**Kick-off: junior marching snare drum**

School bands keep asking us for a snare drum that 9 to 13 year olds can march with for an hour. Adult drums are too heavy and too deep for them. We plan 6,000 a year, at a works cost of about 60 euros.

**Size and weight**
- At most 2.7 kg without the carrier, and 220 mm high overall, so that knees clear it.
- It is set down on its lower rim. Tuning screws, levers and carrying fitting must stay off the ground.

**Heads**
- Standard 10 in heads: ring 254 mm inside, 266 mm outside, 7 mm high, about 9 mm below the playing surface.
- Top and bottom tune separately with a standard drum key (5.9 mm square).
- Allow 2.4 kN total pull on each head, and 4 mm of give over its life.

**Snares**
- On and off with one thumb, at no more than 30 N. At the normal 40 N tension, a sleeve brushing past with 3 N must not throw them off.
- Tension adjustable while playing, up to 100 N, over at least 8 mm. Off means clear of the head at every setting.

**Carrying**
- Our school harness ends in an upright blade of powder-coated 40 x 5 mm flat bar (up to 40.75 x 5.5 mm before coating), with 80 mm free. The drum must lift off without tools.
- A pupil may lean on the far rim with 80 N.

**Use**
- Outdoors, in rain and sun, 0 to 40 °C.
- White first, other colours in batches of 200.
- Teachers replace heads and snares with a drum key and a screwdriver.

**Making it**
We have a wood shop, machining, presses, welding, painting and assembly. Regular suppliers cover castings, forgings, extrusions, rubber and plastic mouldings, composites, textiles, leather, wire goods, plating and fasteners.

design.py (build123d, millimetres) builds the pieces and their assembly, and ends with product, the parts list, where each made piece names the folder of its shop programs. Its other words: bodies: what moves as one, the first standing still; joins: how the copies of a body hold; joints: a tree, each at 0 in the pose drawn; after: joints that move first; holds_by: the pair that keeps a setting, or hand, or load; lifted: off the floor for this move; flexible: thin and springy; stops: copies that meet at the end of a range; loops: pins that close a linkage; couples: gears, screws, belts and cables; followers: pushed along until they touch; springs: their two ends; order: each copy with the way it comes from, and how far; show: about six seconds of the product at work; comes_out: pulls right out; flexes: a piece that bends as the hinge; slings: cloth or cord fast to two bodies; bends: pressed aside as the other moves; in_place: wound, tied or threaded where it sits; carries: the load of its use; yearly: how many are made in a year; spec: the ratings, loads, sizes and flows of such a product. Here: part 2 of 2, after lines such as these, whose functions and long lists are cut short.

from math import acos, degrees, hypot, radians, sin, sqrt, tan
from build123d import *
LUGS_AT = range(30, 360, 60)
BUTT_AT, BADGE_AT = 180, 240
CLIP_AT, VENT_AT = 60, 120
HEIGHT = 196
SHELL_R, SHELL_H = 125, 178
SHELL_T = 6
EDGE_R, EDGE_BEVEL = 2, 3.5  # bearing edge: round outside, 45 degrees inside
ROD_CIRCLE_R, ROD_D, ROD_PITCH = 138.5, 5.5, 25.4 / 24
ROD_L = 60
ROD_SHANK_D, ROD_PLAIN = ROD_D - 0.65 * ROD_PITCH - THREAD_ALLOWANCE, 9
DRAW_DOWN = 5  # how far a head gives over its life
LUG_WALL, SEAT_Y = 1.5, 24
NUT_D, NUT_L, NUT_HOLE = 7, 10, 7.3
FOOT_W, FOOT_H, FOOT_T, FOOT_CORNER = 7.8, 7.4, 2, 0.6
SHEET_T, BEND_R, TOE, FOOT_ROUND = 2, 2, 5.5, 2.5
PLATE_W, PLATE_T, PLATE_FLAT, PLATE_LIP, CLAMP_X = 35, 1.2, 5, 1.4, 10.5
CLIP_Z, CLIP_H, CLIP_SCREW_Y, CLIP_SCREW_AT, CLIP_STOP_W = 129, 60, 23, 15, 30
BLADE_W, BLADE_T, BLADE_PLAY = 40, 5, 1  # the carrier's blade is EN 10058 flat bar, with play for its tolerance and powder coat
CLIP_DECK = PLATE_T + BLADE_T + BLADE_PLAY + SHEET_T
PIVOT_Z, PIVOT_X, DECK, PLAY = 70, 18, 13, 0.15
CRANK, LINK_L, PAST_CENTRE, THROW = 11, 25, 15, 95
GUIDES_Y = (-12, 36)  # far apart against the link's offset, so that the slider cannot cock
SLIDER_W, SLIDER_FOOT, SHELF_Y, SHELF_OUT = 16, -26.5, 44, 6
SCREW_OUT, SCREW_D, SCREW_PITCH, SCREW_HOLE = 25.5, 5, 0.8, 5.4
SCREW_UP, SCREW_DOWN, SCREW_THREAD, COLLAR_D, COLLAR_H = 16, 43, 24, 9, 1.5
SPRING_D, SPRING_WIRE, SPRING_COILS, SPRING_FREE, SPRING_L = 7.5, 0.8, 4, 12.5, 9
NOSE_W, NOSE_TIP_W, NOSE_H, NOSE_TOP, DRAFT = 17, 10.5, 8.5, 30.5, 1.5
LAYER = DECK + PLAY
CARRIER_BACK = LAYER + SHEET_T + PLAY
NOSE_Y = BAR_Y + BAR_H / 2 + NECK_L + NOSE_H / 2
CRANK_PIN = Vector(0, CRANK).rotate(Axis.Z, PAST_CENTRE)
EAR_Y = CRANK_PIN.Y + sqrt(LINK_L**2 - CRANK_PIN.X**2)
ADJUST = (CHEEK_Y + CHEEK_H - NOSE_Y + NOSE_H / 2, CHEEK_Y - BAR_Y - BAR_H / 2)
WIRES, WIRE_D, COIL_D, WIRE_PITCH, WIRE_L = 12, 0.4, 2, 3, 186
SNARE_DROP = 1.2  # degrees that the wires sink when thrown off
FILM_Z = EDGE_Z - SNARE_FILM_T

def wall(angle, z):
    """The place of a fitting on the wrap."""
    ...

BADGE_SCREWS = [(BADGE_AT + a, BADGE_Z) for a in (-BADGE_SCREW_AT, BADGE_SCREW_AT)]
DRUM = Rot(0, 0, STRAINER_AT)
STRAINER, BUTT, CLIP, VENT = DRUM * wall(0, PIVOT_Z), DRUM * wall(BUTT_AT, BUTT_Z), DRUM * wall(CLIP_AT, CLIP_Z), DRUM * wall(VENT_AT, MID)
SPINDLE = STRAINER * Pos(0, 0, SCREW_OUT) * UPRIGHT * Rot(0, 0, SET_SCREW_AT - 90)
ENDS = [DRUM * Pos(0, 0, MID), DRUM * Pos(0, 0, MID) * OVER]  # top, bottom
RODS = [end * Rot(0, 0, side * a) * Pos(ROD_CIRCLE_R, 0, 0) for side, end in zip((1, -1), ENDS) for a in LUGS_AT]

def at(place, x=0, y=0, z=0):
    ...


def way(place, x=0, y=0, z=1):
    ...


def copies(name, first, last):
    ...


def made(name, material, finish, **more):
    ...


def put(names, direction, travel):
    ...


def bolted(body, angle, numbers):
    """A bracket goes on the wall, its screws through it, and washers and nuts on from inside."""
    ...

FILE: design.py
def lug_steps(k):
    """Nuts and retainers are loaded from the back; then the lug is screwed on from inside."""
    radial = DRUM * wall(LUGS_AT[k - 1], 0)
    loading = [{"put": [f"Lug-{k}"]}]
    for n, s in ((k, -1), (k + 6, 1)):
        loading += [{"put": [f"Swivel nut-{n}"], "path": [way(radial, 0, s * (NUT_L + 0.05), 0), way(radial, z=-25)]}, put(f"Nut retainer-{n}", way(radial, z=-1), 25)]
    return [{"group": f"lug {k}", "steps": loading}, put(f"@lug {k}", way(radial), 15),
            *[put(copies(name, 2 * k - 1, 2 * k), way(radial, z=-1), 20) for name in ("Shell washer", "Lock washer", "Lug screw")]]


def head_steps(head, hoop, first, direction):
    return [put(head, direction, 25), put(hoop, direction, 30),
            put(copies("Rod washer", first, first + 5), direction, 20), put(copies("Tension rod", first, first + 5), direction, ROD_L + 5)]


UP, DOWN, OUT, IN = [0, 0, 1], [0, 0, -1], way(STRAINER), way(STRAINER, z=-1)
STEEL, STRONG, HEADED, PLATED = "steel DC01", "structural steel S355", "cold-heading steel C10C", "chrome"
SNARE_HEAD = "standard 10 in snare-side drum head, 0.10 mm film"  # too thin for the former, so it is bought whole

SNARE_WIRES, RIMS = copies("Snare wire", 1, WIRES), ("top rim", "bottom rim")

product = {
    "name": "Junior marching snare drum, 10 x 7 in",
    "yearly": 6000,
    "pieces": {
        **made("Shell", "plywood", "maple"),
        **made("Wrap", "PVC", "white plastic", flexible=True),
        **made("Vent eyelet", "brass C260", "nickel", set=True),
        **made("Badge", "aluminium 5052-H32", "aluminium"),
        **made("Lug", "zinc", "chrome"),
        **made("Swivel nut", HEADED, PLATED, threads=[{"male": False, "d": ROD_D, "pitch": ROD_PITCH, "from": [0, 0, NUT_L], "to": [0, 0, -FOOT_T]}]),
        **made("Nut retainer", "TPE", "black rubber"),
        **made("Tension rod", HEADED, "chrome", threads=[{"male": True, "d": ROD_D, "pitch": ROD_PITCH, "from": [0, 0, -ROD_PLAIN], "to": [0, 0, -ROD_L]}]),
        **made("Batter film", "PET", "#f0ebd4 plastic", flexible=True),
        **made("Centre dot", "PET", "#f0ebd4 plastic"),
        **made("Head ring", "aluminium 5052-H32", "aluminium", set=True),
        **made("Ring core", "aluminium 6063-T6", "aluminium"),
        # The hoops' lips are curled in the press shop, before plating, and not after fitting
        **made("Batter hoop", STRONG, "chrome"),
        **made("Snare hoop", STRONG, "chrome"),
        **made("Carrier clip", STRONG, "chrome"),
        **made("Clip plate", STEEL, "chrome"),
        **made("Butt", STRONG, "chrome"),
        **made("Clamp plate", STRONG, "chrome"),
        **made("Strainer base", STRONG, "chrome"),
        **made("Slider", STRONG, "chrome"),
        **made("Lever", STRONG, "chrome"),
        **made("Link", STRONG, "chrome"),
        **made("Shoulder rivet", HEADED, "nickel", set=True),
        **made("Pivot rivet", HEADED, "nickel", set=True),
        **made("Adjusting screw", HEADED, PLATED, threads=[{"male": True, "d": SCREW_D, "pitch": SCREW_PITCH, "from": [0, 0, SCREW_THREAD - SCREW_DOWN], "to": [0, 0, -SCREW_DOWN]}]),
        **made("Knob spring", "stainless steel 304", "steel"),
        **made("Knob", "brass C360", "chrome"),
        **made("Strap carrier", "zinc", "chrome", threads=[{"male": False, "d": SCREW_D, "pitch": SCREW_PITCH, "from": [0, NOSE_Y + NOSE_H / 2, SCREW_OUT], "to": [0, NOSE_Y - NOSE_H / 2, SCREW_OUT]}]),
        **made("Clamp bar", "zinc", "chrome"),
        **made("Snare plate", STEEL, "tin"),
        **made("Snare wire", "spring steel", "tin"),
        **made("Butt strap", "PET", "clear", flexible=True),
        **made("Strainer strap", "PET", "clear", flexible=True),
        "Snare film": {"bought": SNARE_HEAD, "material": "PET", "finish": "clear", "flexible": True},
        "Snare ring": {"bought": SNARE_HEAD, "material": "aluminium 6063-T6", "finish": "aluminium"},
        "Badge screw": {"bought": "TAPPING 2.2x6.5", "material": "stainless steel 304", "finish": "steel"},
        "Lug screw": {"bought": "ISO7045 M4x14"},
        "Lock washer": {"bought": "DIN137 M4"},
        "Mounting screw": {"bought": "ISO7045 M4x20", "finish": PLATED},
        "Mounting nut": {"bought": "ISO10511 M4"},
        "Shell washer": {"bought": "heavy washer DIN 7349, 4.3 x 12 x 1.6", "material": "mild steel S235", "finish": "zinc steel"},
        "Mounting washer": {"bought": "fender washer, 4.3 x 15 x 1.25", "material": "mild steel S235", "finish": "zinc steel"},
        "Pivot washer": {"bought": "DIN137 M5", "finish": "nickel"},
        "Rod washer": {"bought": "plain washer No. 12, 5.7 x 10 x 1", "material": "mild steel S235", "finish": PLATED},
        "Clamp washer": {"bought": "DIN137 M3", "finish": PLATED},
        "Butt screw": {"bought": "ISO7045 M3x6", "finish": PLATED},
        "Bar screw": {"bought": "ISO7045 M3x12", "finish": PLATED},  # with a nylon locking patch, which is not drawn
        "Set screw": {"bought": "ISO4026 M3x4", "material": "stainless steel 304", "finish": "steel"},  # with a nylon locking patch, which is not drawn
        "E-clip": {"bought": "DIN6799 4", "finish": "zinc steel"},
    },
    "bodies": {
        "drum": ["Shell-1"],
        "lever": ["Lever-1"],
        "link": ["Link-1", *copies("Shoulder rivet", 1, 2)],
        "slider": ["Slider-1", "Knob spring-1", *copies("Shoulder rivet", 3, 4)],
        "knob": ["Knob-1", "Set screw-1", "Adjusting screw-1", "E-clip-1"],
        "carrier": ["Strap carrier-1", "Clamp bar-1", *copies("Bar screw", 1, 2)],
        "snares": [*copies("Snare plate", 1, 2), *SNARE_WIRES],
        "top rim": ["Batter hoop-1", "Head ring-1", "Ring core-1", "Batter film-1", "Centre dot-1"],
        "bottom rim": ["Snare hoop-1", "Snare ring-1", "Snare film-1"],
        **{f"rod {n}": [f"Tension rod-{n}", f"Rod washer-{n}"] for n in range(1, len(RODS) + 1)},  # a washer is loose, but goes with its rod
    },
    "joins": [
        ["Wrap-1", "Shell-1", "glue"], ["Centre dot-1", "Batter film-1", "glue"],
        ["Vent eyelet-1", "Shell-1", "stake"],  # its barrel is flared, not upset
        ["Head ring-1", "Batter film-1", "crimp"], ["Head ring-1", "Ring core-1", "crimp"], ["Batter film-1", "Ring core-1", "glue"],  # bedded in epoxy, then crimped
        ["Batter hoop-1", "Head ring-1", "rests"],  # it lies on the ring, and the six rods key and clamp it there
        *[[f"Shoulder rivet-{n}", plate, "stake"] for n, plate in enumerate(["Link-1", "Link-1", "Slider-1", "Slider-1"], 1)], ["Pivot rivet-1", "Strainer base-1", "stake"],
        *[[wire, plate, "solder"] for wire in SNARE_WIRES for plate in copies("Snare plate", 1, 2)],  # soft solder
        ["Butt strap-1", "Snare plate-1", "tie"], ["Strainer strap-1", "Snare plate-2", "tie"],  # looped round the plate's bar, with both ends in the clamp
        ["Strainer strap-1", "Clamp bar-1", "clamp"],
    ],
    "joints": [
        {"name": "throw-off", "type": "hinge", "on": "drum", "moves": "lever", "at": at(STRAINER, PIVOT_X, 0, LAYER), "axis": IN, "range": [0, THROW],
         "holds_by": ["Pivot washer-1", "Lever-1"]},  # and, with the snares on, past centre
        {"name": "link", "type": "hinge", "on": "lever", "moves": "link", "at": at(STRAINER, PIVOT_X + CRANK_PIN.X, CRANK_PIN.Y, CARRIER_BACK), "axis": IN},
        {"name": "slide", "type": "slide", "on": "drum", "moves": "slider", "at": at(STRAINER, 0, GUIDES_Y[0], LAYER), "axis": DOWN},
        {"name": "knob", "type": "hinge", "on": "slider", "moves": "knob", "at": at(STRAINER, 0, SHELF_Y, SCREW_OUT), "axis": DOWN, "range": [a * 360 / SCREW_PITCH for a in ADJUST],
         "holds_by": ["Adjusting screw-1", "Slider-1"]},  # pressed together by the knob spring
        {"name": "adjust", "type": "slide", "on": "slider", "moves": "carrier", "at": at(STRAINER, 0, NOSE_Y, SCREW_OUT), "axis": UP},
        {"name": "snares", "type": "hinge", "on": "drum", "moves": "snares", "at": at(DRUM, EDGE_R - SHELL_R, 0, FILM_Z), "axis": way(DRUM, 0, 1, 0), "range": [0, SNARE_DROP],
         "after": {"throw-off": THROW}, "flexes": "Butt strap-1"},
        *[{"name": rim, "type": "slide", "on": "drum", "moves": rim, "at": at(end, z=SHELL_H / 2), "axis": way(end, z=-1), "range": [0, DRAW_DOWN]} for rim, end in zip(RIMS, ENDS)],
        *[{"name": f"tune {n}", "type": "screw", "on": "drum", "moves": f"rod {n}", "at": at(place, z=SEAT_Y + NUT_L), "axis": way(place), "pitch": ROD_PITCH,
           "range": [-360 * DRAW_DOWN / ROD_PITCH, 12 * 360], "comes_out": True, "lifted": n > len(LUGS_AT),
           "holds_by": [f"Tension rod-{n}", f"Swivel nut-{n}"]} for n, place in enumerate(RODS, 1)],
    ],
    "loops": [{"between": ["link", "slider"], "at": at(STRAINER, PIVOT_X, EAR_Y, CARRIER_BACK), "axis": IN}],
    "couples": [{"follows": "adjust", "drive": "knob", "ratio": SCREW_PITCH / 360, "between": ["Strap carrier-1", "Adjusting screw-1"]}],
    "stops": [{"joint": "throw-off", "at": 0, "between": ["Lever-1", "Slider-1"]}, {"joint": "throw-off", "at": THROW, "between": ["Shoulder rivet-4", "Strainer base-1"]}],

    "followers": [{"joint": rim, "between": [hoop, *copies("Rod washer", n, n + 5)], "toward": -1} for rim, hoop, n in zip(RIMS, ("Batter hoop-1", "Snare hoop-1"), (1, 7))],
    "bends": [["Batter film-1", "Shell-1"], ["Snare film-1", "Shell-1"]],
    "springs": [{"copy": "Knob spring-1", "from": ["knob", at(SPINDLE, z=SHELF_Y - SPRING_L)], "to": ["slider", at(SPINDLE, z=SHELF_Y)]}],
    "slings": [["Strainer strap-1", "carrier", "snares"]],
    "order": [
        {"put": ["Shell-1"]},
        {"put": ["Wrap-1"], "in_place": "wound"},
        put("Vent eyelet-1", way(VENT), 12),
        put("Badge-1", way(DRUM * wall(BADGE_AT, 0)), 10),
        *[put(f"Badge screw-{n}", way(DRUM * wall(a, 0)), 10) for n, (a, _) in enumerate(BADGE_SCREWS, 1)],
        *[step for k in range(1, 7) for step in lug_steps(k)],
        {"group": "strainer", "steps": [
            {"put": ["Strainer base-1"]}, put("Lever-1", OUT, 10), put("Pivot washer-1", OUT, 10), put("Pivot rivet-1", OUT, 10),
            put("Slider-1", OUT, 10), put(copies("Shoulder rivet", 3, 4), IN, 15),
            put("Link-1", OUT, 10), put(copies("Shoulder rivet", 1, 2), IN, 15),
            put("Strap carrier-1", OUT, 15), put("Knob spring-1", OUT, 12), put("Adjusting screw-1", UP, 55), put("E-clip-1", OUT, 12),
            put("Knob-1", UP, 15), put("Set screw-1", way(SPINDLE, 1, 0, 0), 8)]},
        *bolted("Butt-1", BUTT_AT, (1, 2)), *bolted("@strainer", 0, (3, 4)), put("Clip plate-1", way(CLIP), 30), *bolted("Carrier clip-1", CLIP_AT, (5, 6, 7, 8)),
        *head_steps(["Snare film-1", "Snare ring-1"], "Snare hoop-1", 7, DOWN),
        {"group": "batter head", "steps": [{"put": ["Batter film-1"]}, put("Centre dot-1", UP, 10), put("Ring core-1", UP, 20), put("Head ring-1", DOWN, 20)]},
        *head_steps("@batter head", "Batter hoop-1", 1, UP),
        {"group": "snare set", "steps": [{"put": copies("Snare plate", 1, 2)}, put(SNARE_WIRES, UP, 10)]},
        put("@snare set", DOWN, 15),
        {"put": ["Butt strap-1", "Strainer strap-1"], "in_place": "threaded"},
        put("Clamp plate-1", way(BUTT), 10), put(copies("Clamp washer", 1, 2), way(BUTT), 10), put(copies("Butt screw", 1, 2), way(BUTT), 10),
        put("Clamp bar-1", OUT, 10), put(copies("Bar screw", 1, 2), OUT, 15),
    ],
    "carries": [{"on": ["Batter hoop-1"], "newtons": 100}],  # a rim shot, or a leaning arm
    "spec": {"size": [290, 275, HEIGHT], "grams": 2400,
             "work": [{"drive": "throw-off", "by": "finger", "out": "slide", "travel": 11, "newtons": 55},  # the wires' 40 N, and the strap's friction
                      {"drive": "knob", "by": "finger", "out": "adjust", "travel": 10, "newtons": 110},
                      {"drive": "tune 1", "by": "hand", "out": "top rim", "travel": DRAW_DOWN, "newtons": 450}],  # with a drum key; the head then sounds about 240 Hz
             "loads": [{"on": "Strap carrier-1", "newtons": 110, "way": DOWN}, {"on": "Swivel nut-1", "newtons": 450, "way": UP},
                       {"on": "Carrier clip-1", "newtons": 125, "way": UP, "at": at(CLIP, 0, CLIP_H / 2 + BEND_R, PLATE_T + BLADE_T / 2)},  # the drum, and an arm on its far rim
                       {"on": "Carrier clip-1", "newtons": 480, "way": way(CLIP), "at": at(CLIP, 0, CLIP_SCREW_Y, CLIP_DECK - SHEET_T)},  # their 29 N m, as the blade's tip prises it
                       {"joint": "throw-off", "newtons": 80}, {"joint": "knob", "newton_metres": 0.3}],
             "flows": [{"of": "air", "in": at(VENT, z=-SHELL_T), "out": at(VENT, z=-1), "bore": 8}]},
    "show": [
        *[{"move": {f"tune {n}": angle for n in range(1, 7)}, "seconds": 0.8} for angle in (360, -180, 0)],
        {"move": {"throw-off": THROW, "snares": SNARE_DROP}, "seconds": 1.2},
        {"move": {"knob": 720}, "seconds": 0.8},
        {"move": {"knob": 0}, "seconds": 0.8},
        {"move": {"throw-off": 0, "snares": 0}, "seconds": 1.2},
    ],
}
